**Who it is for**
- A university robotics group that enters field trials for building and rescue robots. It needs one working machine this year, and its students repair it themselves.

**What it is**
- A wheeled cart with a robot arm. It fetches, carries and lays bricks. On separate runs it sprays water on small fires.

**Bricks**
- Base 190 × 190 mm, height 250 mm, 2 kg at most, with a steel plate in the top.
- Pick them off the ground.
- Carry 42.5 kg in at least 12 separate columns up to 1 m tall. The arm must reach every column, and the columns must survive an emergency stop.

**Arm**
- 10 kg at the tool flange, at full reach; reach at least 1.15 m from its base axis.
- Tool face to ISO 9409-1-50-4-M6. Foot to suit our bench stand: four M8 and two 8 mm pins on a 170 mm circle.
- Open to our own joint control and repair. It must not drop when power fails.
- Joints sealed to IP54.
- The hand carries our lidar (103 mm across, 72 mm high), webcam (102 × 27 × 27 mm) and thermal camera.

**Water**
- At least 8 litres, thrown 2.5 m.

**Driving**
- Level asphalt and concrete, outdoors, in dust and its own spray.
- 3.5 m/s; braking distance under 3 m with a full load of bricks.
- Moves sideways along a wall without turning.
- Can be stopped from the vehicle and by radio.

**Power, size and mass**
- One hour at an average of 590 W, from a 29.6 V battery that suits our chargers.
- Ready to travel: 2.6 m long, 1.6 m wide and 2.0 m high at most.
- 90 kg without bricks or water.

**Making it**
- A small prototype shop builds it. Its milling vise opens to 150 mm, and one machine justifies no steel moulds or dies.

## Design

**Fifteen columns and one arm**

The bricks set the layout. Twelve columns on 190 mm bases need a rack of about 0.8 × 0.6 m, and a single arm must reach all of it. I choose three rows of five bins, with walls 280 mm apart and bins at a 207 mm pitch. The arm stands on the front left corner, so that it can also work beside the cart and down to the ground.

With a fixed rack, the farthest bin lies 868 mm across and 1603 mm behind the arm's axis, which is 1.82 m away. An arm that long would roughly double the shoulder torque. A turntable of fifteen bins would take the frame's whole width. So each row becomes a tray that slides forward by 720 mm, and the farthest bin comes to 1.24 m in plan. An arm with links of 612.7 and 571.6 mm and a wrist offset of 119.9 mm reaches 1.30 m.

The columns must stand through a stop. Four hub motors at 15 N m on wheels of 130 mm radius brake with 4 × 15 / 0.13 = 460 N. On 145 kg that is 3.2 m/s², or 0.32 g. An upright column 1 m tall then has its load line 500 × 0.32 = 160 mm forward of its middle, beyond its 95 mm half base, and falls. I lean bins and uprights back by 15°. The net tilt is then only 3° forward, which moves the line by 26 mm. The price is that a tall column falls backward when nothing stands behind it, so each tray is filled from the rear, where a back rest takes the last column.

A tray with a third of the bricks weighs about 19 kg. On acetal sliders with a friction of 0.25 it needs 47 N, and the servo and toothed belt give 65 N. A full stroke takes 12 s at 60 mm/s.

**Going sideways**

Skid steering cannot follow a wall sideways, and it can hardly turn here. Scrubbing four loaded tyres round takes about 0.8 × 1430 N × 0.86 m = 980 N m, while the motors give 460 N × 0.5 m = 230 N m. Rollers on the wheels would allow sideways travel, but would run in grit. I steer all four wheels by ±135°.

Ten-inch hub motors need no gearing: 1760°/s on a 130 mm radius is 4.0 m/s. Motors that need 36 V for this would reach only 4.0 × 29.6 / 36 = 3.3 m/s on our battery, so I take a faster winding that gives it at 29.6 V. For 15 N m each motor then draws about 16 A instead of 13 A, and its driver gives 40 A. Each tyre stands under its steering axis, so turning it on the spot takes some 13 N m at 600 N of wheel load, against the servo's 44 N m. A sideways scrub is harder. With the weight spread evenly, 286 N on a 296 mm lever puts 85 N m into the pivot; at 600 N of wheel load it is 142 N m. A crossed-roller bearing under the corner plate takes that; its margin at the higher load is thin. Its six inner M3 screws, tightened to some 2 kN each, press with 12 kN, and the leg's flange starts to lift from it at about 75 N m, so a larger ring must be sized, then tested. The servo drives through a hexagon with 1 mm of end float and takes no axial load.

The leg is printed in nylon powder, since its hollow gooseneck would be slow to mill. An aluminium flange let into its top bridges the thin neck. The axle's flat is clamped by four M5, which together press with 16 kN. Over a half width of 4.66 mm, the flat lifts only at 74 N m.

**An arm on one corner**

Stretched out level, the arm loads its shoulder with about 257 N m: 10 kg at 1.3 m gives 128, and its own links and head the rest. The large drive is rated at 275 N m. The elbow sees about 113 of its 120 N m. The first wrist joint sees about 36 of its 40 N m with 10 kg at the gripper's face.

Three joint sizes cover six joints, each with a 100:1 strain wave gear and a frameless motor round a hollow shaft. A plain planetary gear of this ratio would be longer and have backlash at the hand. The barrels measure 149, 116 and 90 mm. The largest leaves 1 mm in the vise, less than a sand casting varies, so like the 210 × 230 mm arm plate it must be clamped to the mill's table. When power goes, a sprung pin catches a six-toothed wheel on the motor shaft, within 60° of rotor or 0.6° of joint. That wheel slips in a bronze clutch, so a stop from speed does not break the pin.

The housings are sand cast in A356. Each is a thin shell with two crossing bores; milled from solid, most of the block would become chips. The seats are machined after casting. Flanges and tube ends are turned in 6061, and the links are drawn tube, bonded and pinned so that the joint axes come out parallel.

The frame is a box of 30 mm slotted profile, 1120 × 1850 × 250 mm, sawn and tapped. A welded frame would be stiffer in twist, but could not be rearranged by students. I stiffen the arm's corner with two bonded 0.8 mm aluminium panels, which work in shear, and an angle across the bay behind. I estimate the mount at 230 kN m/rad, still to be tested. At 257 N m that is 1.5 mm at the hand.

**Hand, water and wiring**

Eight permanent magnets of 40 N lift the steel-topped bricks, and current in their coils lets go. Plain electromagnets would drop the brick when power fails. The pull on a thin plate will be far lower, but a brick weighs only 20 N. Fingers would need gaps between the columns. A printed nylon cage holds lidar and webcam above the magnets; the thermal camera sits on the magnets' plate.

Two 5 litre tanks stand low in the front bay. Two washer pumps in series give 1.5 bar and 0.1 L/s. Through the 4 mm nozzle that is 8 m/s, and from 0.7 m up the jet carries 3 m. For fire runs, foam boards and film are taped into one hood over deck and rack. It is light and needs no tooling, but must be taped on again each time. Plain foam board and film could catch fire, so the hood and the rack's walls are made of flame-retardant grades. These still melt close to a flame, so a safe distance must be worked out.

The electrics sit in a painted plywood box with a lid and a fan, behind the uprights. Joint power and data run through the hollow joints. The head's cables and hose run outside in loops, so the controller limits the joints' travel. A stop cuts pumps, steering and tray servos at once. Arm and wheels first brake under power, and lose it after 2 s.

**Building and repairing it**

The frame goes together first, then shelf, electrics box and corners, each loaded on the bench. Trays, walls and arm follow, then panels and covers. The plywood of box and trays is laser cut with tenons and glued; drivers reach the tray's screws through holes in the bin floors. The battery comes out sideways once two screws in its guard, its plug and two straps are undone.

**Check against the brief**

- Ground pick-up: met. The gripper's face gets down to 753 + 210 − 495 − 270 = 198 mm, below the brick's top at 250 mm.
- Columns: 15, met. Load of 42.5 kg: met by the tray drives when spread evenly. Reach to every column: missed. For the top of a 1 m column in the far tray, the wrist must be 868 mm across, at least 383 mm behind and 1112 mm above the shoulder. That is 1.46 m, against 1.32 m at full stretch. Even the lowest brick in that tray's rear bin needs 1.39 m. The arm's foot needs a lift that comes back down for bricks on the ground, and the trays a stroke that brings the rear bin, which now stays between the walls, out in front of them. Both are to be worked out; the lift adds mass.
- Columns in a stop: met by calculation when driving forward. With a lone 8 kg column the lighter cart brakes at 0.42 g, and the line moves 70 of the 95 mm. In a stop from sideways or backward travel they lean on the walls and back rests. Both, above all the 3 mm foam board, must be calculated for that push, then tested.
- Arm reach: 1.30 m, met.
- Payload of 10 kg: missed. The joints carry it with only 6% in hand at shoulder and elbow, on estimated weights, to be recalculated from weighed parts. At full sideways reach the open frame twists. With empty trays and tanks I expect 7 kg to lift the far front wheel, so the controller allows 5 kg there. The force sensor is rated at 200 N and 30 N m. Load and head pull on it with 98 + 20 = 118 N, too much for a 100 N sensor. With the hand level and 10 kg at the gripper's face, 178 mm away, it sees 17 N m from the load and some 2 N m from the head. The cart needs a support foot beyond the arm's front wheel, placed by calculation. The model below has none of the changes I still ask for: the arm's lift, the longer tray stroke, this foot, the wheel brakes, larger steering bearings, filters for the electrics box and a larger battery. All of them hold up its release.
- Tool face and foot pattern: met. The arm's plug hangs 55 mm below the foot, so the group must say whether its bench stand has an opening there. Repair: met, with a separate drive board in each joint. Own control: to be confirmed, since controller and boards are bought.
- Holding on power failure: met for the arm, within 0.6° plus any clutch slip. The shoulder's clutch holds 4.5 × 100 = 450 N m against 257 N m, at an assumed friction of 0.2 that is to be measured. A brick in the gripper stays on its permanent magnets, since it asks only 20 / 8 = 2.5 N of each. Their pull on the brick's plate, and a clean release from it, are to be tested.
- IP54: seals and gaskets are fitted, to be tested. So is the rest of the cart in dust and spray, since the electrics box has open air slots, which need filters first.
- Lidar and both cameras on the hand: met.
- Water: 10 litres, met. Throw: 3 m calculated, to be tested.
- Speed: 4.0 m/s at 29.6 V, met by calculation. For 3.5 m/s it needs 25.9 V, which the larger pack must hold to the end of its charge. The faster winding is to be tested with its higher current. A full battery has 33.6 V, which would give 4.5 m/s and a braking distance over 3 m, so the wheel drivers limit the cart to 4.0 m/s. Braking: 2.5 m from 4.0 m/s, met by calculation on dry ground. It needs a friction of 0.32, to be tested on wet and dusty ground. Sideways travel: met.
- Stop button and radio stop: met. There is no parking brake. Unpowered, the cart can creep on a slope, so it is parked with its wheels steered across one another. After a power failure it cannot steer, so two wheels need spring-applied brakes, sized by calculation.
- One hour at 590 W: 29.6 × 20 = 592 Wh, enough on paper but with no reserve for age or cold; to be tested with a larger pack, which adds mass. The group must confirm that its chargers suit eight lithium polymer cells.
- Size: about 2.30 × 1.42 × 1.79 m, met.
- Mass: missed. Base and electrics 54 kg, rack 22 kg and arm 27 kg make 103 kg. Lighter walls would not recover 13 kg; the weight is in corners, rack and joints. Can the group accept that, and what these changes add?

design.py (build123d, millimetres) builds the pieces and their assembly, and ends with product, the parts list, where each made piece names the folder of its shop programs. Its other words: bodies: what moves as one, the first standing still; joins: how the copies of a body hold; joints: a tree, each at 0 in the pose drawn; stops: copies that meet at the end of a range; couples: gears, screws, belts and cables; rolls: how it runs on the floor; cables: drawn only; order: each copy with the way it comes from, and how far; show: about six seconds of the product at work; along: threaded on before the wire is fixed; carries: the load of its use; yearly: how many are made in a year; spec: the ratings, loads, sizes and flows of such a product; drives: what moves each axis; tools: tool points with their payload. Part 1 of 6:

FILE: design.py
"""Brick-laying and fire-fighting mobile manipulator: four steered wheels, a six-axis arm and a rack of three sliding trays."""

from collections import defaultdict
from dataclasses import dataclass, replace
from functools import cache
from math import acos, atan2, cos, degrees, hypot, pi, radians, sin, tan

from build123d import *


X, Y, Z = Vector(1, 0, 0), Vector(0, 1, 0), Vector(0, 0, 1)
FLOOR_UP = (Align.CENTER, Align.CENTER, Align.MIN)

# ---------------------------------------------------------------- standard parts

PITCH = {2.5: 0.45, 3: 0.5, 4: 0.7, 5: 0.8, 6: 1.0, 8: 1.25}
CLEARANCE = {2.5: 2.9, 3: 3.4, 4: 4.5, 5: 5.5, 6: 6.6, 8: 9.0}
CAP_HEAD = {2.5: 4.5, 3: 5.5, 4: 7.0, 5: 8.5, 6: 10.0, 8: 13.0}
BUTTON_HEAD = {3: 5.7, 4: 7.6, 5: 9.5, 8: 14.0}
WASHER = {4: (4.3, 9, 0.8), 5: (5.3, 10, 1), 6: (6.4, 12, 1.6), 8: (8.4, 16, 1.6)}  # ISO 7089
SUNK_HEAD = 2.24  # ISO 10642, times the thread
SUNK_BELOW = 0.2  # a countersunk head lies this far under the face
LENGTHS = (6, 8, 10, 12, 14, 16, 20, 25, 30, 35, 40, 45, 50, 55, 60, 65, 70)
BEARINGS = {"6805": (25, 37, 7, 28.8), "6804": (20, 32, 7, 23.8), "6803": (17, 26, 5, 19.9), "6802": (15, 24, 5, 17.9), "6801": (12, 21, 5, 14.9), "6800": (10, 19, 5, 12.9),
            "625": (5, 16, 5, 8.5)}  # bore, outside, width, inner ring
PRESS = 0.05  # interference on the diameter of a ground shaft in a bored hub
PIN_PRESS = 0.015  # a dowel, itself m6, in a reamed hole
SEAT = 0.01  # interference of a ball bearing in aluminium, N7
SLIP = 0.06  # clearance on the diameter of a pilot or a glued seat
SQUEEZE = 0.4  # how far a rubber lip or band is stretched, on the radius


@dataclass(frozen=True)
class Profile:
    """A light slotted aluminium section and the hammer nut of its slot."""

    side: float
    slot: float
    lip: float
    web: float
    core: float
    hole: float
    screw: float
    nut_long: float
    nut_thick: float


HEAVY = Profile(side=30, slot=8.2, lip=1.6, web=1.3, core=10.6, hole=6.8, screw=5, nut_long=15, nut_thick=4)
LIGHT = Profile(side=20, slot=6.2, lip=1.3, web=1.1, core=7.2, hole=4.2, screw=4, nut_long=10, nut_thick=2.6)
BAR, STICK = HEAVY.side, LIGHT.side

# ---------------------------------------------------------------- base

WIDTH, LENGTH = 1120, 1850
BELLY, DECK = 310, 560
SIDE_X = (WIDTH - BAR) / 2
LOW_Z, HIGH_Z = BELLY + BAR / 2, DECK - BAR / 2
FRONT_Y, REAR_Y = BAR / 2, LENGTH - BAR / 2
LEAN = 15
SLOPE = tan(radians(LEAN))
ARM_BRACE_Y, RACK_BRACE_Y, MID_BRACE_Y = 215, 776, 1280
RACK_FOOT_Y = RACK_BRACE_Y - (HIGH_Z - LOW_Z) * SLOPE
UPPER_BRACES = (ARM_BRACE_Y, RACK_BRACE_Y, MID_BRACE_Y)
SHELF_BRACE_Y = 390  # under the rear edge of the tanks' shelf
LOWER_BRACES = (SHELF_BRACE_Y, RACK_FOOT_Y)
MID_POST_Y, ARM_POST_Y = 840, 255  # both stand on the arm's side
FRONT_POST_X = 383  # behind the front panel, under the arm plate's inner edge
PANEL_T, FAR_PANEL_L = 0.8, MID_POST_Y + BAR / 2  # aluminium shear panels brace the arm's corner across and along the vehicle
SIDE_BRACE, SIDE_BRACE_Y = (25, 2, 14), (885, 1790)  # an angle across the open bay behind that panel: leg, wall, edge to hole
END_THREAD, KEY_HOLE, LIGHT_KEY_HOLE = 22, 6, 4.5
CUBE_FLOOR, CUBE_BORE = 3, 14.5

# The water stands on a shelf in the front bay, the electrics in a closed box behind the rack's uprights
FLOOR_T, FLOOR_RIM, FLOOR_EDGE = 4, 6, WIDTH / 2 - 4
FLOOR_Z = BELLY + BAR + FLOOR_T
SHELF_X, SHELF_Y = 310, (4, SHELF_BRACE_Y + BAR / 2)
SHELF_SCREWS = [(x, y) for x in (-295, -10, 295) for y in (FRONT_Y, SHELF_BRACE_Y)]
BOX_X, BOX_Y, BOX_H, BOX_T = (-500, 420), (865, 1485), 165, 3  # outside
BOX_MIDDLE = sum(BOX_Y) / 2
FLOOR_SCREWS = [(s * SIDE_X, y) for s in (-1, 1) for y in (BOX_Y[0] + 30, BOX_MIDDLE + 40, BOX_Y[1] - 30)]
END_TENONS, SIDE_TENONS, BOX_TENON = (-400, -220, 40, 300), (BOX_MIDDLE - 220, BOX_MIDDLE + 220), 50
LID_EAVE, LID_TAB, LID_LIP, LID_BLOCK = WIDTH / 2 - BAR - 2, 10, 8, (15, 40)
ENTRY, ENTRY_Z = (62, 30), 26  # the cable entries' clear opening, and its middle above the floor

# ---------------------------------------------------------------- wheel corners

INSET = 62  # steering axis from the frame's side and end
WHEEL_R, TYRE_W, RIM_R = 130, 56, 83
AXLE_D, AXLE_FLAT, AXLE_END, AXLE_PLAY = 16, 6.5, 106, 0.2  # the flat lies between two shoulders, this far from each end of the clamp
CORNER_T, CORNER_REACH, CORNER_BORE = 8, 75, 46
CORNER_Z = BELLY - CORNER_T
CORNER_SCREWS = [p for along in (-15, 60) for p in ((BAR / 2 - INSET, along), (along, BAR / 2 - INSET))]
RING_D, RING_BORE, RING_T, RING_SPLIT, RING_SUNK = 70, 20, 12, 41, 3.3  # crossed-roller bearing RU42
OUTER_BOLT_R, INNER_BOLT_R, RING_BOLTS = 28.5, 14, 6  # RU42: 3.4 counterbored on a 57 circle, M3 on a 28 circle
HUB_FLOAT, HUB_HEX = 1, 17  # the hub's free play along the axis, and its hexagon
STEER_SERVO, STEER_SERVO_HOLES = (54, 126), 44
STEER_HORN, STEER_BOLT_R, STEER_BOLTS = (42, 3), 15, 6
HORN_PILOT = (10, 2)
LEG_IN, LEG_OUT, LEG_NOSE, LEG_W = 45, 103, 35, 66
LEG_FOOT, LEG_UNDER = 105, 264
LEG_TOP = CORNER_Z - RING_T - 1
LEG_BEND_OUT, LEG_BEND_IN = 58, 32
LEG_FLANGE_X, LEG_FLANGE_W, LEG_FLANGE_T, LEG_FLANGE_CORNER = (-31, 47), 54, 6, 8  # let into the leg
LEG_SCREWS = ((LEG_FLANGE_X[0] + LEG_FLANGE_CORNER, 20), (LEG_FLANGE_X[1] - LEG_FLANGE_CORNER, 30))  # x and length of each pair
BLOCK, BLOCK_SCREW_Z = (44, 36, 44), 160  # axle block
BLOCK_Z = WHEEL_R - AXLE_FLAT + 0.5  # the flat stands proud of its underside, so that the clamp bears on the axle alone
AXLE_CLAMP_T, AXLE_CLAMP_PITCH = 10, 26
AXLE_CLAMP_Z = WHEEL_R - AXLE_FLAT - AXLE_CLAMP_T
BLOCK_X = (LEG_IN + LEG_OUT) / 2
LEG_SCREW_SUNK = 8

# ---------------------------------------------------------------- rack

RACK_TOP, WALL_HIGH, WALL_PITCH = 1730, 1100, 280
WALL_X = [(STICK - WIDTH) / 2 + k * WALL_PITCH for k in range(4)]
UPRIGHT_Y = 739  # its middle, at deck height
UPRIGHT_FOOT = BELLY + 10
UPRIGHT_HALF = STICK / cos(radians(LEAN))
OUTER_POST_Y = (UPRIGHT_Y + (RACK_TOP - STICK / 2 - DECK) * SLOPE - UPRIGHT_HALF / 2, 1630)  # the front one meets the upright's slot
OUTER_POST_FOOT = BELLY - 5
OUTER_SCREWS = ((LOW_Z, HEAVY), (HIGH_Z, HEAVY), (RACK_TOP - STICK / 2, LIGHT))
SIDE_RAIL_END, TOP_RAIL_END = OUTER_POST_Y[1] + STICK, REAR_Y + STICK / 2
SIDE_TAIL = (2050, 1685)
REAR_POST_Y = LENGTH - BAR - STICK / 2  # screwed to the inside of both rear cross members
FOAM_T, PAPER_T, TAPE_T, TAPE_W = 3, 0.5, 0.3, 48
POST_SLEEVE = (12, 3.5)  # carries the outer posts' screw force through the foam board
STRAP_RISE, STRAP_RUN, STRAP_T = 30, 40, 2
CLIP_W, CLIP_T, CLIP_REACH = 12, 2, 14  # rubber-lined cable clips
ANGLE = dict(leg=20, t=2, long=20, foot=13.6, high=10, shift=0)
UPRIGHT_HOLE_Z = 18
UPRIGHT_ANGLE = dict(leg=30, t=3, long=52, foot=18, high=UPRIGHT_HOLE_Z, shift=RACK_BRACE_Y - UPRIGHT_Y - UPRIGHT_HOLE_Z * SLOPE - UPRIGHT_HALF / 2)
LOOKOUT_Z = 1625

TRAY_X = [x + WALL_PITCH / 2 for x in WALL_X[:3]]
BIN_W, BIN_L, BINS = 205, 200, 5
BIN_RISE = BIN_L * SLOPE
BIN_T, CHEEK_T, BASE_T, TENON = 3, 3, 4, 60
BIN_APEX = (786, 664)  # y, z of the first tooth
STROKE = 720
RAIL_X, RAIL_Y = 85, (160, LENGTH)
BIN_PITCH = BIN_L / cos(radians(LEAN))
SLIDER, SLIDER_Y = (40, 10), [1340 + k * 2 * BIN_PITCH for k in (-1, 0, 1)]  # long, high; each pair lies under the same spot of a bin floor
ACCESS_D = 10  # holes in the bin floors, over the screws in the base
BUFFER = (10, 6)
RAIL_TOP = DECK + STICK
BASE_Z = RAIL_TOP + SLIDER[1]
BASE_Y, BASE_TENON_Y = (772, LENGTH), (860, 1250, 1640)
BASE_WINDOW_W, BASE_WINDOWS = 150, [(850, 110), (1125, 370), (1520, 300)]  # middle and length
TAIL_Y, TAIL_SCREW_Y = (1325, 2145), SLIDER_Y[1:]
TRAY_POST_Y, TRAY_POST_TOP = TAIL_Y[1] - STICK / 2, 1690
REST_W, REST_T, REST_L = 60, 8, 1150
REST_SCREWS = [(-18, 28), (18, 28), (0, 1122)]
SHOE_ROOF = 6
TRAY_SERVO, TRAY_SERVO_HOLES, TRAY_HORN, PULLEY_BOLT_R = (42, 72), 32, (28, 5), 11
BELT_X, PULLEY_Y, IDLER_Y = 42, 830, 1780  # 2040 mm belt
TEETH, BELT_PITCH, BELT_W, BELT_T = 28, 5, 9, 1.7  # HTD 5M
PULLEY_R = TEETH * BELT_PITCH / (2 * pi) - 0.57
GROOVE_D, GROOVE_DEEP, GROOVE_FLARE, TIP_R = 3.3, 2.2, 6, 0.45  # HTD 5M groove: round root, flanks that open outward, rounded tips
PULLEY_FLANGE, PULLEY_H, TOP_FLANGE_T, PULLEY_LIP = (24.5, 3), 14.5, 1.5, 13
DRIVE_PLATE_T, DRIVE_PLATE_W, DRIVE_SCREW_X = 4, 50, 14
PULLEY_Z = DECK + TRAY_HORN[1]
BELT_Z = PULLEY_Z + PULLEY_FLANGE[1] + 1
IDLER_PLATE_T, IDLER_SPACER, IDLER_GAP = 5, 6, 1
CLAMP_Y, CLAMP, CLAMP_SCREWS = 1700, (17, 46, 23), [(-5, -12), (-5, 12)]
CLAMP_BRIDGE, CLAMP_CROSS = 3.5, 6  # from its top to the slit, and to the screw that draws it shut
STRAND_X = BELT_X + PULLEY_R + BELT_T / 2

# ---------------------------------------------------------------- splash covers

COVER_TILT, COVER_FLARE = 9.6, 9
COVER_RIGHT = (325, 500)  # the deck sheet's edge beside the arm, front and rear
FRONT_SHEET_X = (-320, 175)
SIDE_SHEET, SIDE_SHEET_AT = (500, 280, 0.2), (1320, 1195)  # on the side wall between its posts; y and z
LEDGE = (25, 4, 26)  # on each upright, under the deck cover's rear edge: reach, wall, and down to its screw
HEM_EDGE, HEM_TAPES = 620, [(-480, 60), (-75, 100), (150, 80)]  # where the film ends on the deck cover; x and turn of the tapes across it
FRONT_TAPES, WALL_TAPES, ROOF_TAPE = (-45, 295), (740, 1140), 520  # x; z; length
SEAM_TAPE, EDGE_TAPE = (-260, 1110, 300), (310, 600)  # x, z and length; middle and length
FILM_OFF = 14  # from the uprights, where it has no fold
FILM_T, FILM_TOP_X, FILM_HEM_X, FILM_BULGE, FILM_CRINKLE, FILM_GRID = 1, (-WIDTH / 2 - FOAM_T, 330), (-WIDTH / 2 - FOAM_T, 545), 50, 4, (40, 20)
FILM_FOLDS = [((0.08, 0), (0.03, 0.9), 0.04, 18), ((0.2, 0.1), (0.2, 0.55), 0.04, 16), ((0.93, 0.03), (0.45, 0.58), 0.04, 34), ((0.45, 0.58), (0.18, 0.6), 0.05, 24),
              ((0.25, 0.7), (0.05, 0.95), 0.04, 16), ((0.8, 0.2), (0.62, 0.65), 0.04, 20), ((0.95, 0.15), (0.93, 0.55), 0.04, 24), ((0.93, 0.6), (0.8, 0.85), 0.05, 28),
              ((0.48, 0.8), (0.33, 0.97), 0.04, 12)]  # from and to in shares of width and height, breadth, height
FILM_FOLDS += [(*[((x - a) / (b - a), down) for down, (a, b) in enumerate((FILM_TOP_X, FILM_HEM_X))], 0.035, 14) for x in WALL_X[1:]]  # over the uprights
FILM_EDGE = [(296, 1800), (308, 1670), (320, 1490), (360, 1350), (394, 1190), (378, 1090), (430, 950), (492, 830), (492, 660)]  # x, z of the edge that hangs free

# ---------------------------------------------------------------- arm

ARM_X, ARM_Y = 458, 108
ARM_PLATE_X, ARM_PLATE_T, ARM_PLATE_BORE = (350, WIDTH / 2), 12, 146
ARM_PLATE_SCREWS = [(x, y) for x in (366, 400, 516) for y in (FRONT_Y, ARM_BRACE_Y)] + [(SIDE_X, 42), (SIDE_X, 178)]
SHOULDER_H, UPPER_ARM, FOREARM, WRIST_SIDE, WRIST_SPAN, FLANGE_DROP = 180.7, 612.7, 571.6, 174.2, 119.9, 116.6
UPPER_ARM_RISE, ELBOW_FOLD = 30, 150
# The controller's limits, in degrees from this pose. The bare joints turn twice round; the loops of the head's cables and hose pay out this much.
ARM_RANGES = {"base": (-190, 90), "shoulder": (-30, 150), "elbow": (-160 - ELBOW_FOLD, 160 - ELBOW_FOLD), "wrist 1": (-100, 100), "wrist 2": (-90, 90), "wrist 3": (-180, 180)}
FOOT_D, FOOT_BOLT_R, FOOT_LUG, FOOT_POCKET = 190, 85, 12, 17
FOOT_COVER_D, FOOT_COVER_T = 156, 1.5  # let into the foot's underside
ARM_SOCKET, ARM_SOCKET_D, ARM_SOCKET_L, ARM_PLUG = (32, 7), 20, 10, (26, 48)  # its flange, its M20 barrel, and the plug
ARM_CABLE, ARM_CLIP_X = 10, 419
TOOL_D, TOOL_BOLT_R, TOOL_RECESS = 63, 25, 31.5  # ISO 9409-1-50-4-M6
TOOL_WEB, TOOL_SKIRT, TOOL_ROOM, TOOL_SOCKET_Z = (16, 21), 47, 39, 32
SENSOR_D, SENSOR_T = 72, 22
UPPER_TUBE_D, FORE_TUBE_D, TUBE_WALL = 108, 85, 2
TUBE_LAP, TUBE_SKIM, BOND, LINK_PIN = 20, 0.3, 0.08, (3, 6)  # bonded lap: length, what is bored out of the wall, bond line, clocking pin
FORE_STRAPS = (80, 400)
GAP = 1  # between a housing and its neighbour
STAR_T, STAR_TEETH, STAR_PLAY, TRACK_T, BOARD_T = 3, 6, 0.25, 2.5, 1.6
FRICTION_RING_T, FRICTION_WASHER_T, WAVE_FITTED, WAVE_FREE, BRAKE_PIN = 2, 1, 2, 3.5, 4
PRELOAD_FITTED, PRELOAD_FREE, FLOAT = 1, 2.2, 0.01  # the wave washer behind the rotor's rear bearing, and the clearance of that bearing's seat
CAN_WALL, CAN_FOOT, CAN_LUG, CAN_RELIEF_D = 2.5, 5, 2, 16  # what stays of a motor can round the stator, at its foot and round its bolts
OUT_RING_T, OUT_PIN = 4.5, (3, 10)
LINER_WALL, LINER_PROUD, LINER_PLAY = 0.4, 0.5, 0.2  # nylon sleeve, glued into the cable tube
CAP_WALL, CAP_BOSS, CAP_SCREW_TURNS = 2.2, 11, (60, 180, 300)
GASKET_T, GASKET_GAP, GASKET_W, CAP_COLLAR = 1.5, 1, 3, 5.4  # foam, free and fitted; the cap's collars set the gap
BOARD_TURNS, LEAD_TURN, BRAKE_LEAD_Y = (90, 228, 325), 290, 13
PLUG, PLUG_KEY, PLUG_IN = (8, 15, 4.4), 1.5, 4  # supply and bus in one plug: its size, the corner that keys it, and how deep it goes in
PLUG_PITCH, PLUG_H = 5, 3  # of the wires at a plug, and their middle above the board
TRUNK_WIRE, WRIST_WIRE, BUS_WIRE = 3.4, 2.7, 2.4  # FEP wires of 4 and 2.5 mm2, and a screened pair


@dataclass(frozen=True)
class Size:
    """One size of arm joint. z runs from the neighbour's face into the barrel, x toward its own port. Its inside is."""

    name: str
    r: float  # barrel
    wall: float
    axis: float  # z of the port's axis
    port: float  # x of the port's face
    top: float
    slant: tuple  # z of the cap's rim, far from and near to the port
    fall: float  # of the cap's top, across the barrel
    edge: float  # radius of the cap's edge
    cap_screw: float
    band: float  # width of the seal band, depth of the port
    spigot: float
    rim: float
    radial: tuple  # holes under the band: count, thread and length of their screws, distance from the port's face
    pins: tuple  # spring pins in some of those holes: count, diameter, length
    seal: tuple  # DIN 3760: shaft, bore, width
    face: float  # z of the gear's output face
    gear: int  # catalogue size of the strain wave gear
    gear_r: float
    flange: tuple  # z of both faces of the gear's flange
    back: float
    ledge_r: float
    gear_bolts: tuple  # count, thread, length, radius
    flex_r: float
    out_bolts: tuple
    can_bolts: tuple
    stator: tuple  # outer radius, inner radius, stack, end turns
    rotor_seat: float
    bearing: str
    preload: float  # N of the wave washer behind the rear bearing
    bore: float  # of the rotor shaft
    tube: tuple  # cable tube, outside and inside
    star: float
    tube_bearing: str
    clutch: tuple  # the brake's friction faces: outer radius, N of the wave spring
    lead: tuple  # motor wire; bore and outside of its bush
    grams: tuple  # gear, motor
    drive: tuple  # rated and peak N m, degrees a second

    neck = property(lambda s: s.r - 2)
    hub = property(lambda s: s.seal[0] / 2)  # the seal runs on it
    can_r = property(lambda s: s.ledge_r - 1)
    ring_top = property(lambda s: s.face + 0.45 * s.flex_r + 2)  # inner face of the gear's output ring
    wave = property(lambda s: (s.back - 3 - s.gear // 2, s.back - 3))
    journal = property(lambda s: BEARINGS[s.bearing][0])
    race = property(lambda s: BEARINGS[s.bearing][2])
    front_race = property(lambda s: s.back + 0.5)
    stack = property(lambda s: (z := s.front_race + s.race + 1.5 + s.stator[3], z + s.stator[2]))
    can_top = property(lambda s: s.stack[1] + s.stator[3] + 3)
    rear_race = property(lambda s: s.can_top - 1.5)
    plate_top = property(lambda s: s.can_top + s.race + 0.5)
    end_r = property(lambda s: s.journal / 2 - 1)  # both ends of the rotor shaft
    barrel = property(lambda s: s.journal / 2 + 1)  # of the brake hub, on which the star wheel slips
    friction_z = property(lambda s: s.plate_top + 0.5)
    star_z = property(lambda s: s.friction_z + FRICTION_RING_T)
    washer_z = property(lambda s: s.star_z + STAR_T)
    spring_z = property(lambda s: s.washer_z + FRICTION_WASHER_T)
    collar_z = property(lambda s: s.spring_z + WAVE_FITTED)
    steady = property(lambda s: BEARINGS[s.tube_bearing])  # steadies the cable tube's far end
    steady_z = property(lambda s: s.collar_z + 2)
    hub_top = property(lambda s: s.steady_z + s.steady[2])
    track_r = property(lambda s: s.steady[1] / 2 + 1.5)
    track_z = property(lambda s: s.hub_top - TRACK_T)
    tube_top = property(lambda s: s.hub_top + OUT_RING_T)
    board_z = property(lambda s: s.tube_top + 2)
    plug_z = property(lambda s: s.board_z + BOARD_T + PLUG_H)
    post_r = property(lambda s: s.stator[0] - 4)
    tilt = property(lambda s: degrees(atan2(s.slant[1] - s.slant[0], 2 * s.r)))

    def rim_z(self, x):
        return sum(self.slant) / 2 + x * tan(radians(self.tilt))


LARGE = Size("Large", r=74.5, wall=4, axis=88, port=88, top=182, slant=(126, 168), fall=18, edge=13, cap_screw=20, band=13, spigot=67, rim=8, radial=(24, 4, 12, 7), pins=(4, 5, 12),
             seal=(115, 140, 12), face=8, gear=32, gear_r=69, flange=(32, 44), back=58, ledge_r=56, gear_bolts=(8, 5, 25, 62.5), flex_r=40, out_bolts=(10, 6, 20, 31),
             can_bolts=(4, 4, 65, 51), stator=(47, 29, 26, 6), rotor_seat=17, bearing="6805", preload=250, bore=19, tube=(17, 13), star=30,
             tube_bearing="6802", clutch=(20, 670), lead=(2.7, 6.2, 8), grams=(2200, 1050), drive=(275, 330, 120))
MEDIUM = Size("Medium", r=58, wall=4, axis=67, port=70, top=140, slant=(95, 127), fall=3, edge=11, cap_screw=16, band=12, spigot=51.5, rim=8.5, radial=(16, 4, 12, 7), pins=(4, 4, 10),
              seal=(90, 110, 12), face=7, gear=25, gear_r=53.5, flange=(26, 36), back=47, ledge_r=43, gear_bolts=(6, 4, 20, 48), flex_r=31, out_bolts=(8, 5, 16, 24),
              can_bolts=(4, 4, 65, 38), stator=(34, 21, 26, 5), rotor_seat=13.5, bearing="6804", preload=150, bore=15, tube=(14, 10), star=22,
              tube_bearing="6801", clutch=(16, 370), lead=(2.2, 5, 7), grams=(1100, 560), drive=(120, 150, 180))
SMALL = Size("Small", r=45, wall=3.5, axis=60, port=WRIST_SPAN - 60, top=116, slant=(82, 106), fall=6, edge=8, cap_screw=12, band=10, spigot=39.5, rim=7, radial=(12, 3, 10, 5.5), pins=(2, 3, 8),
             seal=(65, 85, 10), face=6, gear=17, gear_r=39.5, flange=(21, 29), back=38, ledge_r=31.5, gear_bolts=(6, 3, 16, 35.5), flex_r=22, out_bolts=(8, 4, 14, 16),
             can_bolts=(4, 3, 45, 27.75), stator=(25, 15, 14, 4), rotor_seat=11, bearing="6803", preload=80, bore=12.5, tube=(12, 8), star=16.5,
             tube_bearing="6800", clutch=(12.5, 160), lead=(1.8, 4.2, 6), grams=(460, 135), drive=(40, 54, 180))
FOREARM_SIDE = LARGE.port + LARGE.axis - MEDIUM.axis - MEDIUM.port
LONG_NECK = replace(SMALL, port=WRIST_SIDE - FOREARM_SIDE - SMALL.axis)  # wrist 2
FOOT_H = SHOULDER_H - LARGE.axis
FLANGE_Z = SMALL.axis - FLANGE_DROP
TUBE_ENDS = {"shoulder": (LARGE, UPPER_TUBE_D, 34), "elbow": (MEDIUM, UPPER_TUBE_D, 14), "forearm": (MEDIUM, FORE_TUBE_D, 26), "wrist": (SMALL, FORE_TUBE_D, 12)}  # size, tube, length
UPPER_TUBE_L = UPPER_ARM - LARGE.port - MEDIUM.port - TUBE_ENDS["shoulder"][2] - TUBE_ENDS["elbow"][2]
FORE_TUBE_L = FOREARM - MEDIUM.port - SMALL.port - TUBE_ENDS["forearm"][2] - TUBE_ENDS["wrist"][2]
PORT_FLOOR, POCKET_FLOOR, PILOT = 4, -2, 3

# ---------------------------------------------------------------- wrist head; z is 0 at the tool flange

CAGE_R, CAGE_CROWN, CAGE_WINDOW, CAGE_ROOF, CAGE_FLOOR, CAGE_H = 63, 44, 108, 13, 115, 122
WEBCAM, WEBCAM_BACK = (102, 27, 27), -21
LIDAR_D, LIDAR_H, LIDAR_BAND = 103, 72, (19, 57)
LIDAR_PINS, LIDAR_PIN = [(-44.45, 0), (44.45, 0)], (4, 2)  # the lidar's locating holes, 3.5 inches apart
LATTICE_Z, LATTICE_T, LATTICE_BAR = -133, 7, 12
MAGNET_D, MAGNET_H, MAGNET_PITCH, MAGNET_ROWS, MAGNET_MID = 25, 20, 76, 50, 40
MAGNETS = [(k * MAGNET_PITCH, s * MAGNET_ROWS) for s in (-1, 1) for k in (-1, 0, 1)] + [(-MAGNET_MID, 0), (MAGNET_MID, 0)]
LATTICE_SCREWS = [(sx * MAGNET_MID, sy * 28) for sx in (-1, 1) for sy in (-1, 1)]
SWITCH_SCREWS, SWITCH_SEAT, SWITCH_TRAVEL = [(-5, 0), (5, 0)], 4, 3  # its lever stands this far beyond the magnets
THERMAL_AT, NOZZLE_AT, NOZZLE = (-32, -62), (56, -63, -120), (6, 4, 36)
TAIL_LAP, TAIL_FLOOR = 7, 1  # of the hose tail that is bonded over the nozzle's rear end
USB_PLUG = (24, 7, 5.6)

# ---------------------------------------------------------------- equipment on the floor

AISLE_X, FRONT_AISLE, REAR_AISLE, AISLE_W = -105, 1008, 1328, 76
FRONT_LANE, REAR_LANE = 770, 1515  # where the cables run across the vehicle outside the box


def beside_aisle(aisle, side, x, *size):
    """Middle x, y and size of a unit that stands before (-1) or behind (1) an aisle."""
    return (x, aisle + side * (AISLE_W + size[1]) / 2, size)


UNITS = {
    "Mainboard": [beside_aisle(REAR_AISLE, -1, -305, 305, 244, 8)],
    "Arm controller": [beside_aisle(FRONT_AISLE, 1, 180, 451, 168, 150)],
    "Router": [beside_aisle(REAR_AISLE, 1, 200, 150, 110, 30)],
    "Wheel driver": [beside_aisle(FRONT_AISLE, -1, -342, 140, 50, 8), beside_aisle(REAR_AISLE, 1, -342, 140, 50, 8)],
    "Brake relay": [beside_aisle(FRONT_AISLE, -1, -455, 70, 80, 36), beside_aisle(REAR_AISLE, 1, -455, 70, 80, 36)],
    "Converter 48 V": [beside_aisle(FRONT_AISLE, -1, 42, 170, 97, 44)],
    "Converter 24 V": [beside_aisle(FRONT_AISLE, -1, 205, 130, 90, 44)],
    "Converter 12 V": [beside_aisle(FRONT_AISLE, -1, -210, 110, 90, 38)],
    "Servo contactor": [beside_aisle(FRONT_AISLE, -1, 310, 60, 50, 40)],
    "Contactor": [beside_aisle(REAR_AISLE, -1, 170, 60, 70, 62)],
    "Safety relay": [beside_aisle(REAR_AISLE, -1, 20, 150, 70, 45)],
    "Radio stop": [beside_aisle(REAR_AISLE, 1, -32, 55, 80, 26)],
    "Lidar interface": [beside_aisle(REAR_AISLE, 1, -215, 90, 70, 26)],
}
FUSE_PANELS = {"Fuse block": (1380, 38, 140, 60), "Fuse strip 24 V": (925, 70, 92, 40), "Fuse strip 12 V": (925, 120, 92, 40)}  # in the switch wall: y, height, and the flange's size
FUSE_RIM, FUSE_DEEP = (12, 4), 30  # from the flange's edge to the body, and the body's depth
BATTERY, BATTERY_AT, BATTERY_ENTRY_Y = (200, 90, 86), (475, 1080), 1255  # beside the box, reached from the open side
GUARD_X, GUARD_Y, GUARD_H, GUARD_KNEE = 529, (977, 1297), 99, (1235, 58)  # inside; its roof falls from that y to that height, and so passes under the side brace
GUARD_T, GUARD_BEND, GUARD_RELIEF, GUARD_SCREW_Y = 1, 1, 3, (1010, 1265)
WALL_UNIT_Z, MAIN_SWITCH, CHARGE_SOCKET = 105, (1345, 44, 45, 68), (1410, 20, 28, 44)  # y; its body's diameter and depth; its flange
FAN, FAN_Z, VENT = (80, 25), 90, (5, 10)  # side and depth; width and pitch of the air slots
INLETS = ((985, 6), (1225, 8))  # y of the first air slot, and how many
TANK, TANK_AT, TANK_WALL, TANK_CORNER = (250, 180, 125), [(-170, 150), (150, 150)], 1.2, 15
STRAP_W, WEBBING_T, STRAP_SHARE = 25, 1.2, 0.3
PUMP, PUMP_COLLAR, PUMP_AT = (32, 72), 19, [(-40, 345), (70, 345)]
HOSE, HOSE_BORE, SPIGOT, SPIGOT_L = 9, 6, 7, 14
HOSE_CLIP, TEE, TEE_HOSE = (1.5, 5), 9, 50  # the clip from the spigot's root, and its width; a short hose carries the tee behind the first tank
TEE_Y = TANK_AT[0][1] + TANK[1] / 2 + TEE_HOSE + TEE / 2
DRIVER_BOARD, DRIVER_BOARD_AT, DRIVER_BOARD_HOLES, SPACER_H = (110, 80), (62, 1410), (100, 70), 8
BOARD_TERMINALS, BOARD_TERMINAL_Y = {"supply": -39, "pump 1": -26, "pump 2": -13, "magnets": 0, "switch": 13, "serial": 32}, 34  # x, and distance from the middle
STOP_BOX, STOP_AT = (68, 68, 50), (440, REAR_Y)
LOOM_H, SIDE_LANE, SOCKET, SOCKET_PITCH = 16, 506, (8.5, 6, 12), 10
SERVO_SOCKET = (2, 10)  # how far it stands out, and from the rear face

# ---------------------------------------------------------------- cables outside the arm; x and y from the arm's axis

OVER_RAIL = [(25, 190, 575), (112, 190, 575)]
BASE_LOOP = [(175, 175, 575), (245, 35, 530), (360, 0, 550), (245, 225, 690)]
ELBOW_LOOP = [(-35, 225, 630), (-5, 425, 710), (15, 475, 900)]
WRIST_LOOP = [(45, 12, 915), (38, 165, 870), (58, 165, 775), (80, 95, 790), (90, 70, 890), (150, 0, 980)]
HEAD_TIE = (5, CAGE_R + 26, -14)  # where the bundle is tied to the cage's back; from the tool flange
LOOM = [(-8, 0, 1), (0, 6, 3), (7, -4, 2), (-4, -7, -6), (1, 8, -8), (7, 3, -4)]  # each line's place in the bundle
STRAP_DROP, BUNDLE_R = 50, 13
WHEEL_LEAD, WHEEL_CLIP_BACK = 7, 235
PLATE_CLIP = (60, -22.5)  # screw of the lead's clip on the corner plate, from the steering axis: inward, and along the vehicle
WHEEL_LOOP, WHEEL_LOOP_BEND = 195, 55  # the free loop's reach from the steering axis, and its radius, to clear the tyre at full lock


# ================================================================ shared features


def unit(turn):
    return Vector(cos(radians(turn)), sin(radians(turn)), 0)


def around(count, radius, first=0.0):
    """Points on a bolt circle."""
    return [(radius * (u := unit(first + 360 * k / count)).X, radius * u.Y) for k in range(count)]


def facing(at, z, x=None):
    """A place whose z points the given way."""
    return (Plane(at, z_dir=z) if x is None else Plane(at, x_dir=x, z_dir=z)).location


def upright_y(z):
    return UPRIGHT_Y + (z - DECK) * SLOPE


@dataclass(frozen=True)
class Drilled:
    """A hole from a point along a direction, to its full diameter's depth; thread: how deep it is tapped."""

    at: tuple
    along: tuple
    d: float
    depth: float
    thread: float = 0
    sink: float = 0
    reamed: bool = False
    blind: bool = False

    core = property(lambda h: round(h.d - PITCH[h.d], 1) if h.thread else h.d)


def through(points, z, thick, d, tapped=False, way=-1, **more):
    """Holes square through a plate, from its face at z."""
    return [Drilled((x, y, z), (0, 0, way), d, thick, thread=thick * tapped, **more) for x, y in points]


def sink_for(thread):
    return SUNK_HEAD * thread + 2 * SUNK_BELOW


def drill(holes):
    """Takes the holes out of the piece that is being built."""
    cutters = []
    for h in holes:
        r, above = max(h.d, h.sink) / 2, h.d / 4
        side = [(0, -above), (r, -above)] + ([(r, 0), (h.d / 2, r - h.d / 2)] if h.sink else [])
        if h.thread and h.thread < h.depth:
            side += [(h.d / 2, h.thread), (h.core / 2, h.thread), (h.core / 2, h.depth)]
        else:
            side += [(h.d / 2, h.depth)]
        side += [(0, h.depth + 0.3 * h.core * h.blind)]
        cutters.append(facing(h.at, h.along) * Solid.revolve(Face(Wire.make_polygon([(r, 0, z) for r, z in side])), 360, Axis.Z))
    add(cutters, mode=Mode.SUBTRACT)


def chamfered(points):
    """An outline in which each point with a third number is broken by a chamfer of that size."""
    out = []
    for before, point, after in zip([points[-1], *points], points, [*points[1:], points[0]]):
        here = Vector(*point[:2])
        out += [tuple(here + (Vector(*other[:2]) - here).normalized() * point[2])[:2] for other in (before, after)] if len(point) > 2 else [point]
    return out


def outline(points, plane=Plane.XY):
    with BuildSketch() as sketch:
        with BuildLine():
            Polyline(*chamfered(points), close=True)
        make_face()
    return plane * sketch.sketch


def turn(profile, mode=Mode.ADD):
    """Revolves an outline of (radius, z) about z."""
    revolve(outline(profile, Plane.XZ), Axis.Z, mode=mode)


def sleeve(inner, outer, z0, z1, mode=Mode.ADD):
    turn([(inner, z0), (outer, z0), (outer, z1), (inner, z1)], mode)


def studs(points, z, d, height, mode=Mode.ADD):
    with Locations(*[(x, y, z) for x, y in points]):
        Cylinder(d / 2, height, align=FLOOR_UP, mode=mode)


def blocks(points, z, size, mode=Mode.ADD):
    with Locations(*[(x, y, z) for x, y in points]):
        Box(*size, align=FLOOR_UP, mode=mode)


def turned(profile, holes=()):
    """A lathe piece with its holes."""
    with BuildPart() as piece:
        turn(profile)
        if holes:
            drill(holes)
    return piece.part


def plate(sketch, thick, holes=()):
    """A flat piece with its holes."""
    with BuildPart() as piece:
        extrude(sketch, thick, dir=Z)
        if holes:
            drill(holes)
    return piece.part


@cache
def make_ring(inner, outer, z0, z1):
    """Any plain bought ring: band, spacer, magnet track."""
    with BuildPart() as ring:
        sleeve(inner, outer, z0, z1)
    return ring.part


# ================================================================ fasteners


@cache
def make_screw(kind, d, length):
    """Head at z = 0, shank toward -z."""
    r, tip = d / 2, 0.11 * d
    if kind == "Cap":
        head, top = [(r, 0), (CAP_HEAD[d] / 2, 0), (CAP_HEAD[d] / 2, d, 0.08 * d)], d
    elif kind == "Button":
        big, top = BUTTON_HEAD[d] / 2, 0.55 * d
        head = [(r, 0), (big, 0), (big, 0.15 * top), (0.9 * big, 0.4 * top), (0.5 * big, top)]
    elif kind == "Countersunk":
        head, top = [(r, r - SUNK_HEAD * r), (SUNK_HEAD * r, 0)], 0
    elif kind == "Tapping":
        head, top, tip = [(r, 0), (0.95 * d, 0), (0.95 * d, 0.83 * d, 0.3 * d)], 0.83 * d, 0.38 * d
    elif kind == "Tripod":
        head, top = [(r, 0), (0.75 * d, 0), (0.75 * d, 0.5 * d, 0.5)], 0.5 * d
    else:
        head, top = [(r, 0)], 0
    with BuildPart() as screw:
        turn([(0, -length), (r, -length, tip), *head, (0, top)])
        with BuildSketch(Plane.XY.offset(top)):
            RegularPolygon((0.46 if kind == "Cap" else 0.33) * d, 6)
        extrude(amount=-0.4 * d, mode=Mode.SUBTRACT)
    return screw.part


@cache
def make_hammer_nut(p):
    """z = 0 is the profile's face, x runs along the slot."""
    narrow = p.slot - 0.4
    with BuildPart() as nut:
        with BuildSketch(Plane.XY.offset(-p.lip)):
            Circle(p.nut_long / 2)
            Rectangle(narrow, 2 * p.nut_long, mode=Mode.INTERSECT)
        extrude(amount=-p.nut_thick)
        studs([(0, 0)], -p.lip, narrow - 0.2, p.lip - 0.3)
        studs([(0, 0)], -p.lip - p.nut_thick, p.screw, p.lip + p.nut_thick, Mode.SUBTRACT)
    return nut.part


def make_washer(d):
    bore, outside, thick = WASHER[d]
    return make_ring(bore / 2, outside / 2, 0, thick)


@cache
def make_nut():
    with BuildPart() as nut:
        with BuildSketch():
            RegularPolygon(2.75, 6, major_radius=False)
            Circle(1.5, mode=Mode.SUBTRACT)
        extrude(amount=2.4)
    return nut.part


@cache
def make_dowel(d, length):
    return turned([(0, 0), (d / 2, 0, d / 10), (d / 2, length, d / 10), (0, length)])


@cache
def make_spring_pin(d, length):
    """ISO 8752, as it sits in its hole."""
    r, bore = (d + PRESS) / 2, 0.3 * d
    with BuildPart() as pin:
        turn([(bore, 0), (r, 0, d / 10), (r, length, d / 10), (bore, length)])
        blocks([(0, r)], 0, (d / 10, d, length), Mode.SUBTRACT)
    return pin.part


@cache
def make_bearing_ring(number, inner):
    """The balls are drawn as a rib on the inner ring."""
    bore, outside, width, split = BEARINGS[number]

    def raceway(r):
        return [(r, 0), (r, width / 2 - 0.6), (r + 0.6, width / 2), (r, width / 2 + 0.6), (r, width)]

    if inner:
        return turned([(bore / 2, 0, 0.3), *raceway(split / 2), (bore / 2, width, 0.3)])
    return turned([(outside / 2, 0, 0.3), (outside / 2, width, 0.3), *raceway(split / 2 + 0.1)[::-1]])


# ================================================================ slotted profiles


@cache
def section(p, cells=1):
    """One cell, or two side by side along x."""
    h, c = p.side / 2, p.core / 2
    flank, flat = p.web / 2 * 2**0.5, c * tan(pi / 8)
    wide = h - p.lip - flank - 0.6
    half = [(wide, h - p.lip), (wide, wide + flank), ((c + flat - flank) / 2, (c + flat + flank) / 2), (flat, c)]

    def pocket(mouth):
        side = [(mouth, h), *([(mouth, h - p.lip)] if mouth < wide else []), *half]
        return outline(side + [(-x, y) for x, y in reversed(side)])

    slot, void = pocket(p.slot / 2), pocket(wide)
    with BuildSketch() as sketch:
        RectangleRounded(cells * p.side, p.side, 1)
        for x in (-h, h) if cells == 2 else (0,):
            for angle in (0, 90, 180, 270):
                inward = x * unit(angle + 90).X < -1
                add(Pos(x, 0) * Rot(0, 0, angle) * (void if inward else slot), mode=Mode.SUBTRACT)
            with Locations((x, 0)):
                Circle(p.hole / 2, mode=Mode.SUBTRACT)
    return sketch.sketch


@dataclass(frozen=True)
class Stick:
    """A length of profile along z from 0; mitres, in degrees, slope along x."""

    profile: Profile
    length: float
    cells: int = 1
    mitres: tuple = (0, 0)
    holes: tuple = ()


def end_threads(length, thread=8, depth=END_THREAD, ends=(0, 1)):
    return tuple(Drilled((0, 0, end * length), (0, 0, 1 - 2 * end), thread, depth + 5, thread=depth) for end in ends)


def long_rail(braces):
    """Key holes reach the end screws of the cross members and posts."""
    keys = [Drilled((BAR / 2, 0, y - BAR), (-1, 0, 0), KEY_HOLE, BAR) for y in braces]
    keys += [Drilled((0, BAR / 2, y - BAR), (0, -1, 0), KEY_HOLE, BAR) for y in (ARM_POST_Y, MID_POST_Y)]
    return Stick(HEAVY, LENGTH - 2 * BAR, holes=(*end_threads(LENGTH - 2 * BAR), *keys))


def upright(foot):
    return Stick(LIGHT, (RACK_TOP - foot) / cos(radians(LEAN)), cells=2, mitres=(LEAN, LEAN))


TOP_RAIL_Z = RACK_TOP - STICK / 2
TOP_RAIL_START = upright_y(TOP_RAIL_Z) + UPRIGHT_HALF
STICKS = {
    "Upper rail": long_rail(UPPER_BRACES),
    "Lower rail": long_rail(LOWER_BRACES),
    "Cross member": Stick(HEAVY, WIDTH - 2 * BAR, holes=end_threads(WIDTH - 2 * BAR)),
    "Front member": Stick(HEAVY, WIDTH - 2 * BAR, holes=(*end_threads(WIDTH - 2 * BAR), Drilled((0, BAR / 2, FRONT_POST_X + WIDTH / 2 - BAR), (0, -1, 0), KEY_HOLE, BAR))),
    "Frame post": Stick(HEAVY, DECK - BELLY - 2 * BAR, holes=end_threads(DECK - BELLY - 2 * BAR)),
    "Upright": upright(UPRIGHT_FOOT),
    "Side upright": upright(DECK),
    "Outer post": Stick(LIGHT, RACK_TOP - OUTER_POST_FOOT, cells=2,
                        holes=tuple(Drilled((0, STICK / 2, z - OUTER_POST_FOOT), (0, -1, 0), CLEARANCE[p.screw], STICK) for z, p in OUTER_SCREWS)),
    "Rear post": Stick(LIGHT, RACK_TOP - STICK - BELLY, holes=tuple(Drilled((0, STICK / 2, z - BELLY), (0, -1, 0), LIGHT_KEY_HOLE, STICK) for z in (LOW_Z, HIGH_Z))),
    "Top rail": Stick(LIGHT, TOP_RAIL_END - TOP_RAIL_START, mitres=(LEAN, 0)),
    "Side top rail": Stick(LIGHT, SIDE_RAIL_END - TOP_RAIL_START, mitres=(LEAN, 0)),
    "Slide rail": Stick(LIGHT, RAIL_Y[1] - RAIL_Y[0]),
    "Tray tail": Stick(LIGHT, TAIL_Y[1] - TAIL_Y[0], holes=(Drilled((STICK / 2, 0, TRAY_POST_Y - TAIL_Y[0]), (-1, 0, 0), LIGHT_KEY_HOLE, STICK),)),
    "Tray post": Stick(LIGHT, TRAY_POST_TOP - BASE_Z, holes=end_threads(TRAY_POST_TOP - BASE_Z, 5, 14)),
}


@cache
def make_stick(name):
    s = STICKS[name]
    with BuildPart() as stick:
        extrude(Pos(0, 0, -BAR) * section(s.profile, s.cells), s.length + 2 * BAR, dir=Z)
        for z, mitre, keep in zip((0, s.length), s.mitres, (Keep.TOP, Keep.BOTTOM)):
            split(bisect_by=Plane((0, 0, z), z_dir=(-sin(radians(mitre)), 0, cos(radians(mitre)))), keep=keep)
        if s.holes:
            drill(s.holes)
    return stick.part


@cache
def make_cube():
    """Three-way connector: profiles butt on its +x, +y and +z faces."""
    with BuildPart() as cube:
        Box(BAR, BAR, BAR)
        chamfer(cube.edges(), 0.8)
        for way, grow in ((X, 0), (Y, 0.1), (Z, 0.2)):
            with Locations(facing(way * -BAR / 2, -way)):
                CounterBoreHole(4.2, (CUBE_BORE + grow) / 2, BAR - CUBE_FLOOR, BAR)
    return cube.part


def angle_holes(leg, t, long, foot, high, shift):
    return [Drilled((foot, 0, t), (0, 0, -1), CLEARANCE[HEAVY.screw], t), Drilled((t, -shift, high), (-1, 0, 0), CLEARANCE[LIGHT.screw], t)]


def angle_section(leg, t, y):
    return outline([(0, 0), (leg, 0), (leg, t), (t, t), (t, leg), (0, leg)], Plane.XZ.offset(-y))


def make_angle(leg, t, long, foot, high, shift):
    """Its foot lies on z = 0 with the hole at y = 0; its back stands against x = 0."""
    with BuildPart() as angle:
        extrude(angle_section(leg, t, -(long + shift) / 2), long, dir=Y)
        drill(angle_holes(leg, t, long, foot, high, shift))
    return angle.part


@cache
def make_bracket():
    return make_angle(**ANGLE)


@cache
def make_upright_bracket():
    return make_angle(**UPRIGHT_ANGLE)


SIDE_BRACE_SPAN = hypot(SIDE_BRACE_Y[1] - SIDE_BRACE_Y[0], HIGH_Z - LOW_Z)
SIDE_BRACE_HOLES = through([(SIDE_BRACE[2], y) for y in (0, SIDE_BRACE_SPAN)], SIDE_BRACE[1], SIDE_BRACE[1], CLEARANCE[HEAVY.screw])


@cache
def make_side_brace():
    leg, t, edge = SIDE_BRACE
    with BuildPart() as brace:
        extrude(angle_section(leg, t, -edge), SIDE_BRACE_SPAN + 2 * edge, dir=Y)
        drill(SIDE_BRACE_HOLES)
    return brace.part


@cache
def make_corner_strap():
    span = hypot(STRAP_RISE, STRAP_RUN)
    with BuildSketch() as sketch:
        SlotCenterPoint((span / 2, 0), (span, 0), 14)
        with Locations((0, 0), (span, 0)):
            Circle(CLEARANCE[LIGHT.screw] / 2, mode=Mode.SUBTRACT)
    return plate(sketch.sketch, STRAP_T)


@cache
def make_clip(r):
    """Its screw stands at the origin; the cable runs along y."""
    with BuildPart() as clip:
        with BuildSketch(Plane.XZ):
            with Locations((r + CLIP_REACH, r + CLIP_T)):
                Circle(r + CLIP_T)
            add(outline([(-CLIP_W / 2, 0), (r + CLIP_REACH + 1, 0), (r + CLIP_REACH + 1, CLIP_T), (-CLIP_W / 2, CLIP_T)]))
            with Locations((r + CLIP_REACH, r + CLIP_T)):
                Circle(r + 0.1, mode=Mode.SUBTRACT)
        extrude(amount=CLIP_W / 2, both=True)
        studs([(0, 0)], 0, CLEARANCE[5], CLIP_T, Mode.SUBTRACT)
    return clip.part


# ================================================================ floor and equipment


def unit_screws(size):
    """Two M4 threads in a unit's underside, on a diagonal."""
    return [(s * (size[0] / 2 - 12), s * (size[1] / 2 - 12)) for s in (-1, 1)]


def socket_count(wide):
    return min((int(wide / SOCKET_PITCH) - 2) // 2 * 2 + 1, 13)


def strap_places(place, size):
    return [place * Pos(s * STRAP_SHARE * size[0], 0) for s in (-1, 1)]


def strap_slots(place, size):
    return [strap * Pos(0, s * (size[1] / 2 + 3)) for strap in strap_places(place, size) for s in (-1, 1)]


def board_holes():
    return [(sx * DRIVER_BOARD_HOLES[0] / 2, sy * DRIVER_BOARD_HOLES[1] / 2) for sx in (-1, 1) for sy in (-1, 1)]


PUMP_SCREWS = [(0, -PUMP[0] / 2 - 7), (0, PUMP[0] / 2 + 7)]
FLOOR_HOLES = through([(DRIVER_BOARD_AT[0] + u, DRIVER_BOARD_AT[1] + v) for u, v in board_holes()], FLOOR_T, FLOOR_T, CLEARANCE[3])
BATTERY_PLACE, TANK_PLACES = Pos(*BATTERY_AT) * Rot(0, 0, 90), [Pos(*at) for at in TANK_AT]
END_WALL_Y, SIDE_WALL_X = ((low + BOX_T / 2, high - BOX_T / 2) for low, high in (BOX_Y, BOX_X))

LID_BLOCKS = [(BOX_X[1] - BOX_T - LID_BLOCK[0] / 2, y + s * (BOX_T + LID_BLOCK[0] / 2)) for y, s in zip(BOX_Y, (1, -1))]
FAN_Y, GUARD_SCREWS = UNITS["Mainboard"][0][1], [(SIDE_X, y) for y in GUARD_SCREW_Y]
ENTRY_HOLE = (ENTRY[0] + 4, ENTRY[1] + 4, 8)


def cut_circles(points, d):
    with Locations(*points):
        Circle(d / 2, mode=Mode.SUBTRACT)


def cut_slots(points, wide, high):
    with Locations(*points):
        Rectangle(wide, high, mode=Mode.SUBTRACT)


def diagonal(side):
    """Two screws in a square flange."""
    return [(s * (side / 2 - 6), s * (side / 2 - 6)) for s in (-1, 1)]


def fuse_screws(wide):
    return [(s * (wide - FUSE_RIM[0]) / 2, 0) for s in (-1, 1)]


@cache
def make_floor():
    """The box's floor lies on both lower rails; the walls stand in its slots and carry it."""
    mounts = [(x + u, y + v) for spots in UNITS.values() for x, y, size in spots for u, v in unit_screws(size)]
    with BuildSketch() as sketch:
        with Locations((0, BOX_MIDDLE)):
            Rectangle(2 * FLOOR_EDGE, BOX_Y[1] - BOX_Y[0] + 2 * FLOOR_RIM)
        cut_slots([(x, y) for x in END_TENONS for y in END_WALL_Y], BOX_TENON + 0.2, BOX_T + 0.2)
        cut_slots([(x, y) for x in SIDE_WALL_X for y in SIDE_TENONS], BOX_T + 0.2, BOX_TENON + 0.2)
        cut_slots(strap_slots(BATTERY_PLACE, BATTERY), STRAP_W + 2, 6)
        with Locations(*[(BOX_X[0] - FLOOR_RIM - 19, (a[1] + b[1]) / 2) for a, b in zip(FLOOR_SCREWS, FLOOR_SCREWS[1:3])]):
            RectangleRounded(38, 200, 10, mode=Mode.SUBTRACT)  # water from the rack drains beside the box
        cut_circles(FLOOR_SCREWS + GUARD_SCREWS, CLEARANCE[5])
        cut_circles(mounts, CLEARANCE[4])
    return plate(sketch.sketch, FLOOR_T, FLOOR_HOLES)


@cache
def make_shelf():
    with BuildSketch() as sketch:
        with Locations((0, sum(SHELF_Y) / 2)):
            RectangleRounded(2 * SHELF_X, SHELF_Y[1] - SHELF_Y[0], 5)
        with Locations(*TANK_PLACES):
            RectangleRounded(106, 170, 20, mode=Mode.SUBTRACT)  # drains
        with Locations(*[(s * 195, PUMP_AT[0][1] - 25) for s in (-1, 1)]):
            RectangleRounded(170, 100, 20, mode=Mode.SUBTRACT)
        cut_slots([slot for place in TANK_PLACES for slot in strap_slots(place, TANK)], STRAP_W + 2, 6)
        cut_circles(SHELF_SCREWS, CLEARANCE[5])
        cut_circles([(x + u, y + v) for x, y in PUMP_AT for u, v in PUMP_SCREWS], CLEARANCE[4])
    return plate(sketch.sketch, FLOOR_T)


@cache
def make_end_wall():
    """Flat x is the vehicle's x, flat y the height above the floor."""
    with BuildSketch() as sketch:
        add(outline([(-SIDE_X, 0), (SIDE_X, 0), (SIDE_X, BOX_H), (BOX_X[0] - FLOOR_RIM, BOX_H), (-SIDE_X, 60)]))
        with Locations(*[(x, -FLOOR_T / 2) for x in END_TENONS]):
            Rectangle(BOX_TENON, FLOOR_T)
        cut_slots([(x, BOX_H / 2) for x in SIDE_WALL_X], BOX_T + 0.2, BOX_TENON + 0.2)
        with Locations((AISLE_X, ENTRY_Z)):
            RectangleRounded(*ENTRY_HOLE, mode=Mode.SUBTRACT)
    return plate(sketch.sketch, BOX_T)


def box_side(high):
    """Flat x is the vehicle's y; tenons go into the floor and both end walls."""
    with BuildSketch() as sketch:
        with Locations((BOX_MIDDLE, high / 2)):
            Rectangle(BOX_Y[1] - BOX_Y[0] - 2 * BOX_T, high)
        with Locations((BOX_MIDDLE, BOX_H / 2)):
            Rectangle(BOX_Y[1] - BOX_Y[0], BOX_TENON)
        with Locations(*[(y, -FLOOR_T / 2) for y in SIDE_TENONS]):
            Rectangle(BOX_TENON, FLOOR_T)
    return sketch.sketch


@cache
def make_fan_wall():
    """The air leaves here, in the lee of the rack's side wall. The lid's tabs go into its two slots."""
    with BuildSketch() as sketch:
        add(box_side(BOX_H + FOAM_T + LID_LIP))
        cut_slots([(y, BOX_H + FOAM_T / 2 + 0.1) for y in SIDE_TENONS], BOX_TENON + 1, FOAM_T + 0.2)
        cut_slots([(FAN_Y + k * VENT[1], FAN_Z) for k in range(-3, 4)], VENT[0], FAN[0] - 24)
        cut_circles([(FAN_Y + u, FAN_Z + v) for u, v in diagonal(FAN[0])], CLEARANCE[4])
    return plate(sketch.sketch, BOX_T)


@cache
def make_switch_wall():
    """The air comes in here, high under the lid's eave. Every fuse is changed from this side."""
    with BuildSketch() as sketch:
        add(box_side(BOX_H))
        cut_slots([(y + k * VENT[1], BOX_H - 30) for y, count in INLETS for k in range(count)], VENT[0], 32)
        for y, z, wide, high in FUSE_PANELS.values():
            cut_slots([(y, z)], wide - 2 * FUSE_RIM[0] + 1, high - 2 * FUSE_RIM[1] + 1)
            cut_circles([(y + u, z) for u, _ in fuse_screws(wide)], CLEARANCE[4])
        with Locations((BATTERY_ENTRY_Y, ENTRY_Z)):
            RectangleRounded(*ENTRY_HOLE, mode=Mode.SUBTRACT)
        for y, body, _, flange in (MAIN_SWITCH, CHARGE_SOCKET):
            cut_circles([(y, WALL_UNIT_Z)], body + 1)
            cut_circles([(y + u, WALL_UNIT_Z + v) for u, v in diagonal(flange)], CLEARANCE[4])
    return plate(sketch.sketch, BOX_T)


@cache
def make_lid():
    left = BOX_X[0] + BOX_T
    with BuildSketch() as sketch:
        with Locations(((left + LID_EAVE) / 2, BOX_MIDDLE)):
            Rectangle(LID_EAVE - left, BOX_Y[1] - BOX_Y[0] + 2 * FLOOR_RIM)
        with Locations(*[(left - LID_TAB / 2, y) for y in SIDE_TENONS]):
            Rectangle(LID_TAB, BOX_TENON)
        cut_circles(LID_BLOCKS, 3.2)
    return plate(sketch.sketch, FOAM_T)


LID_BLOCK_HOLES = [Drilled((0, 0, LID_BLOCK[1]), (0, 0, -1), 2, 12, blind=True)]


@cache
def make_lid_block():
    with BuildPart() as block:
        Box(LID_BLOCK[0], LID_BLOCK[0], LID_BLOCK[1], align=FLOOR_UP)
        drill(LID_BLOCK_HOLES)
    return block.part


@cache
def make_entry():
    """Its flange lies on z = 0. The slit membrane that closes round the cables and grips them is left out."""
    wide, high, corner = ENTRY_HOLE
    with BuildPart() as entry:
        with BuildSketch():
            RectangleRounded(wide + 8, high + 8, corner + 4)
        extrude(amount=2)
        with BuildSketch():
            RectangleRounded(wide + SQUEEZE, high + SQUEEZE, corner + SQUEEZE / 2)
        extrude(amount=-BOX_T - 3)
        with BuildSketch():
            RectangleRounded(*ENTRY, corner - 2)
        extrude(amount=10, both=True, mode=Mode.SUBTRACT)
    return entry.part


@cache
def make_wall_unit(size):
    """The main switch or the charging socket: its flange lies on z = 0, outside the wall. Knob and cap are one piece with the case."""
    _, body, deep, flange = size
    with BuildPart() as case:
        blocks([(0, 0)], 0, (flange, flange, 8))
        fillet(case.edges().filter_by(Axis.Z), 4)
        studs([(0, 0)], -deep, body, deep + 16)
        if size == MAIN_SWITCH:
            blocks([(0, 0)], 16, (12, body + 8, 16))
        studs(diagonal(flange), 0, 4, 8, Mode.SUBTRACT)
    return case.part


@cache
def make_fuse_panel(name):
    """Its flange lies on z = 0, outside the wall, and its terminals are on its back. The hinged cover over the fuses is one piece with it."""
    _, _, wide, high = FUSE_PANELS[name]
    body = (wide - 2 * FUSE_RIM[0], high - 2 * FUSE_RIM[1])
    with BuildPart() as holder:
        blocks([(0, 0)], 0, (wide, high, 8))
        fillet(holder.edges().filter_by(Axis.Z), 4)
        blocks([(0, 0)], -FUSE_DEEP, (*body, FUSE_DEEP + 20))
        chamfer(holder.faces().sort_by(Axis.Z)[-1].edges(), 2)
        blocks([(0, -body[1] / 2)], 14, (20, 8, 3))  # the cover's finger tab
        studs(fuse_screws(wide), 0, 4, 8, Mode.SUBTRACT)
    return holder.part


@cache
def make_fan():
    """Frame and rotor are one piece."""
    side, deep = FAN
    with BuildPart() as fan:
        with BuildSketch():
            RectangleRounded(side, side, 4)
            Circle(side / 2 - 2, mode=Mode.SUBTRACT)
            Circle(16)
            with PolarLocations(side / 4, 7):
                Rectangle(side / 2 - 2, 1.2)
        extrude(amount=deep)
        studs(diagonal(side), 0, 4, 8, Mode.SUBTRACT)
    return fan.part


def aisle_of(y):
    return FRONT_AISLE if y < UNITS["Mainboard"][0][1] - AISLE_W / 4 else REAR_AISLE
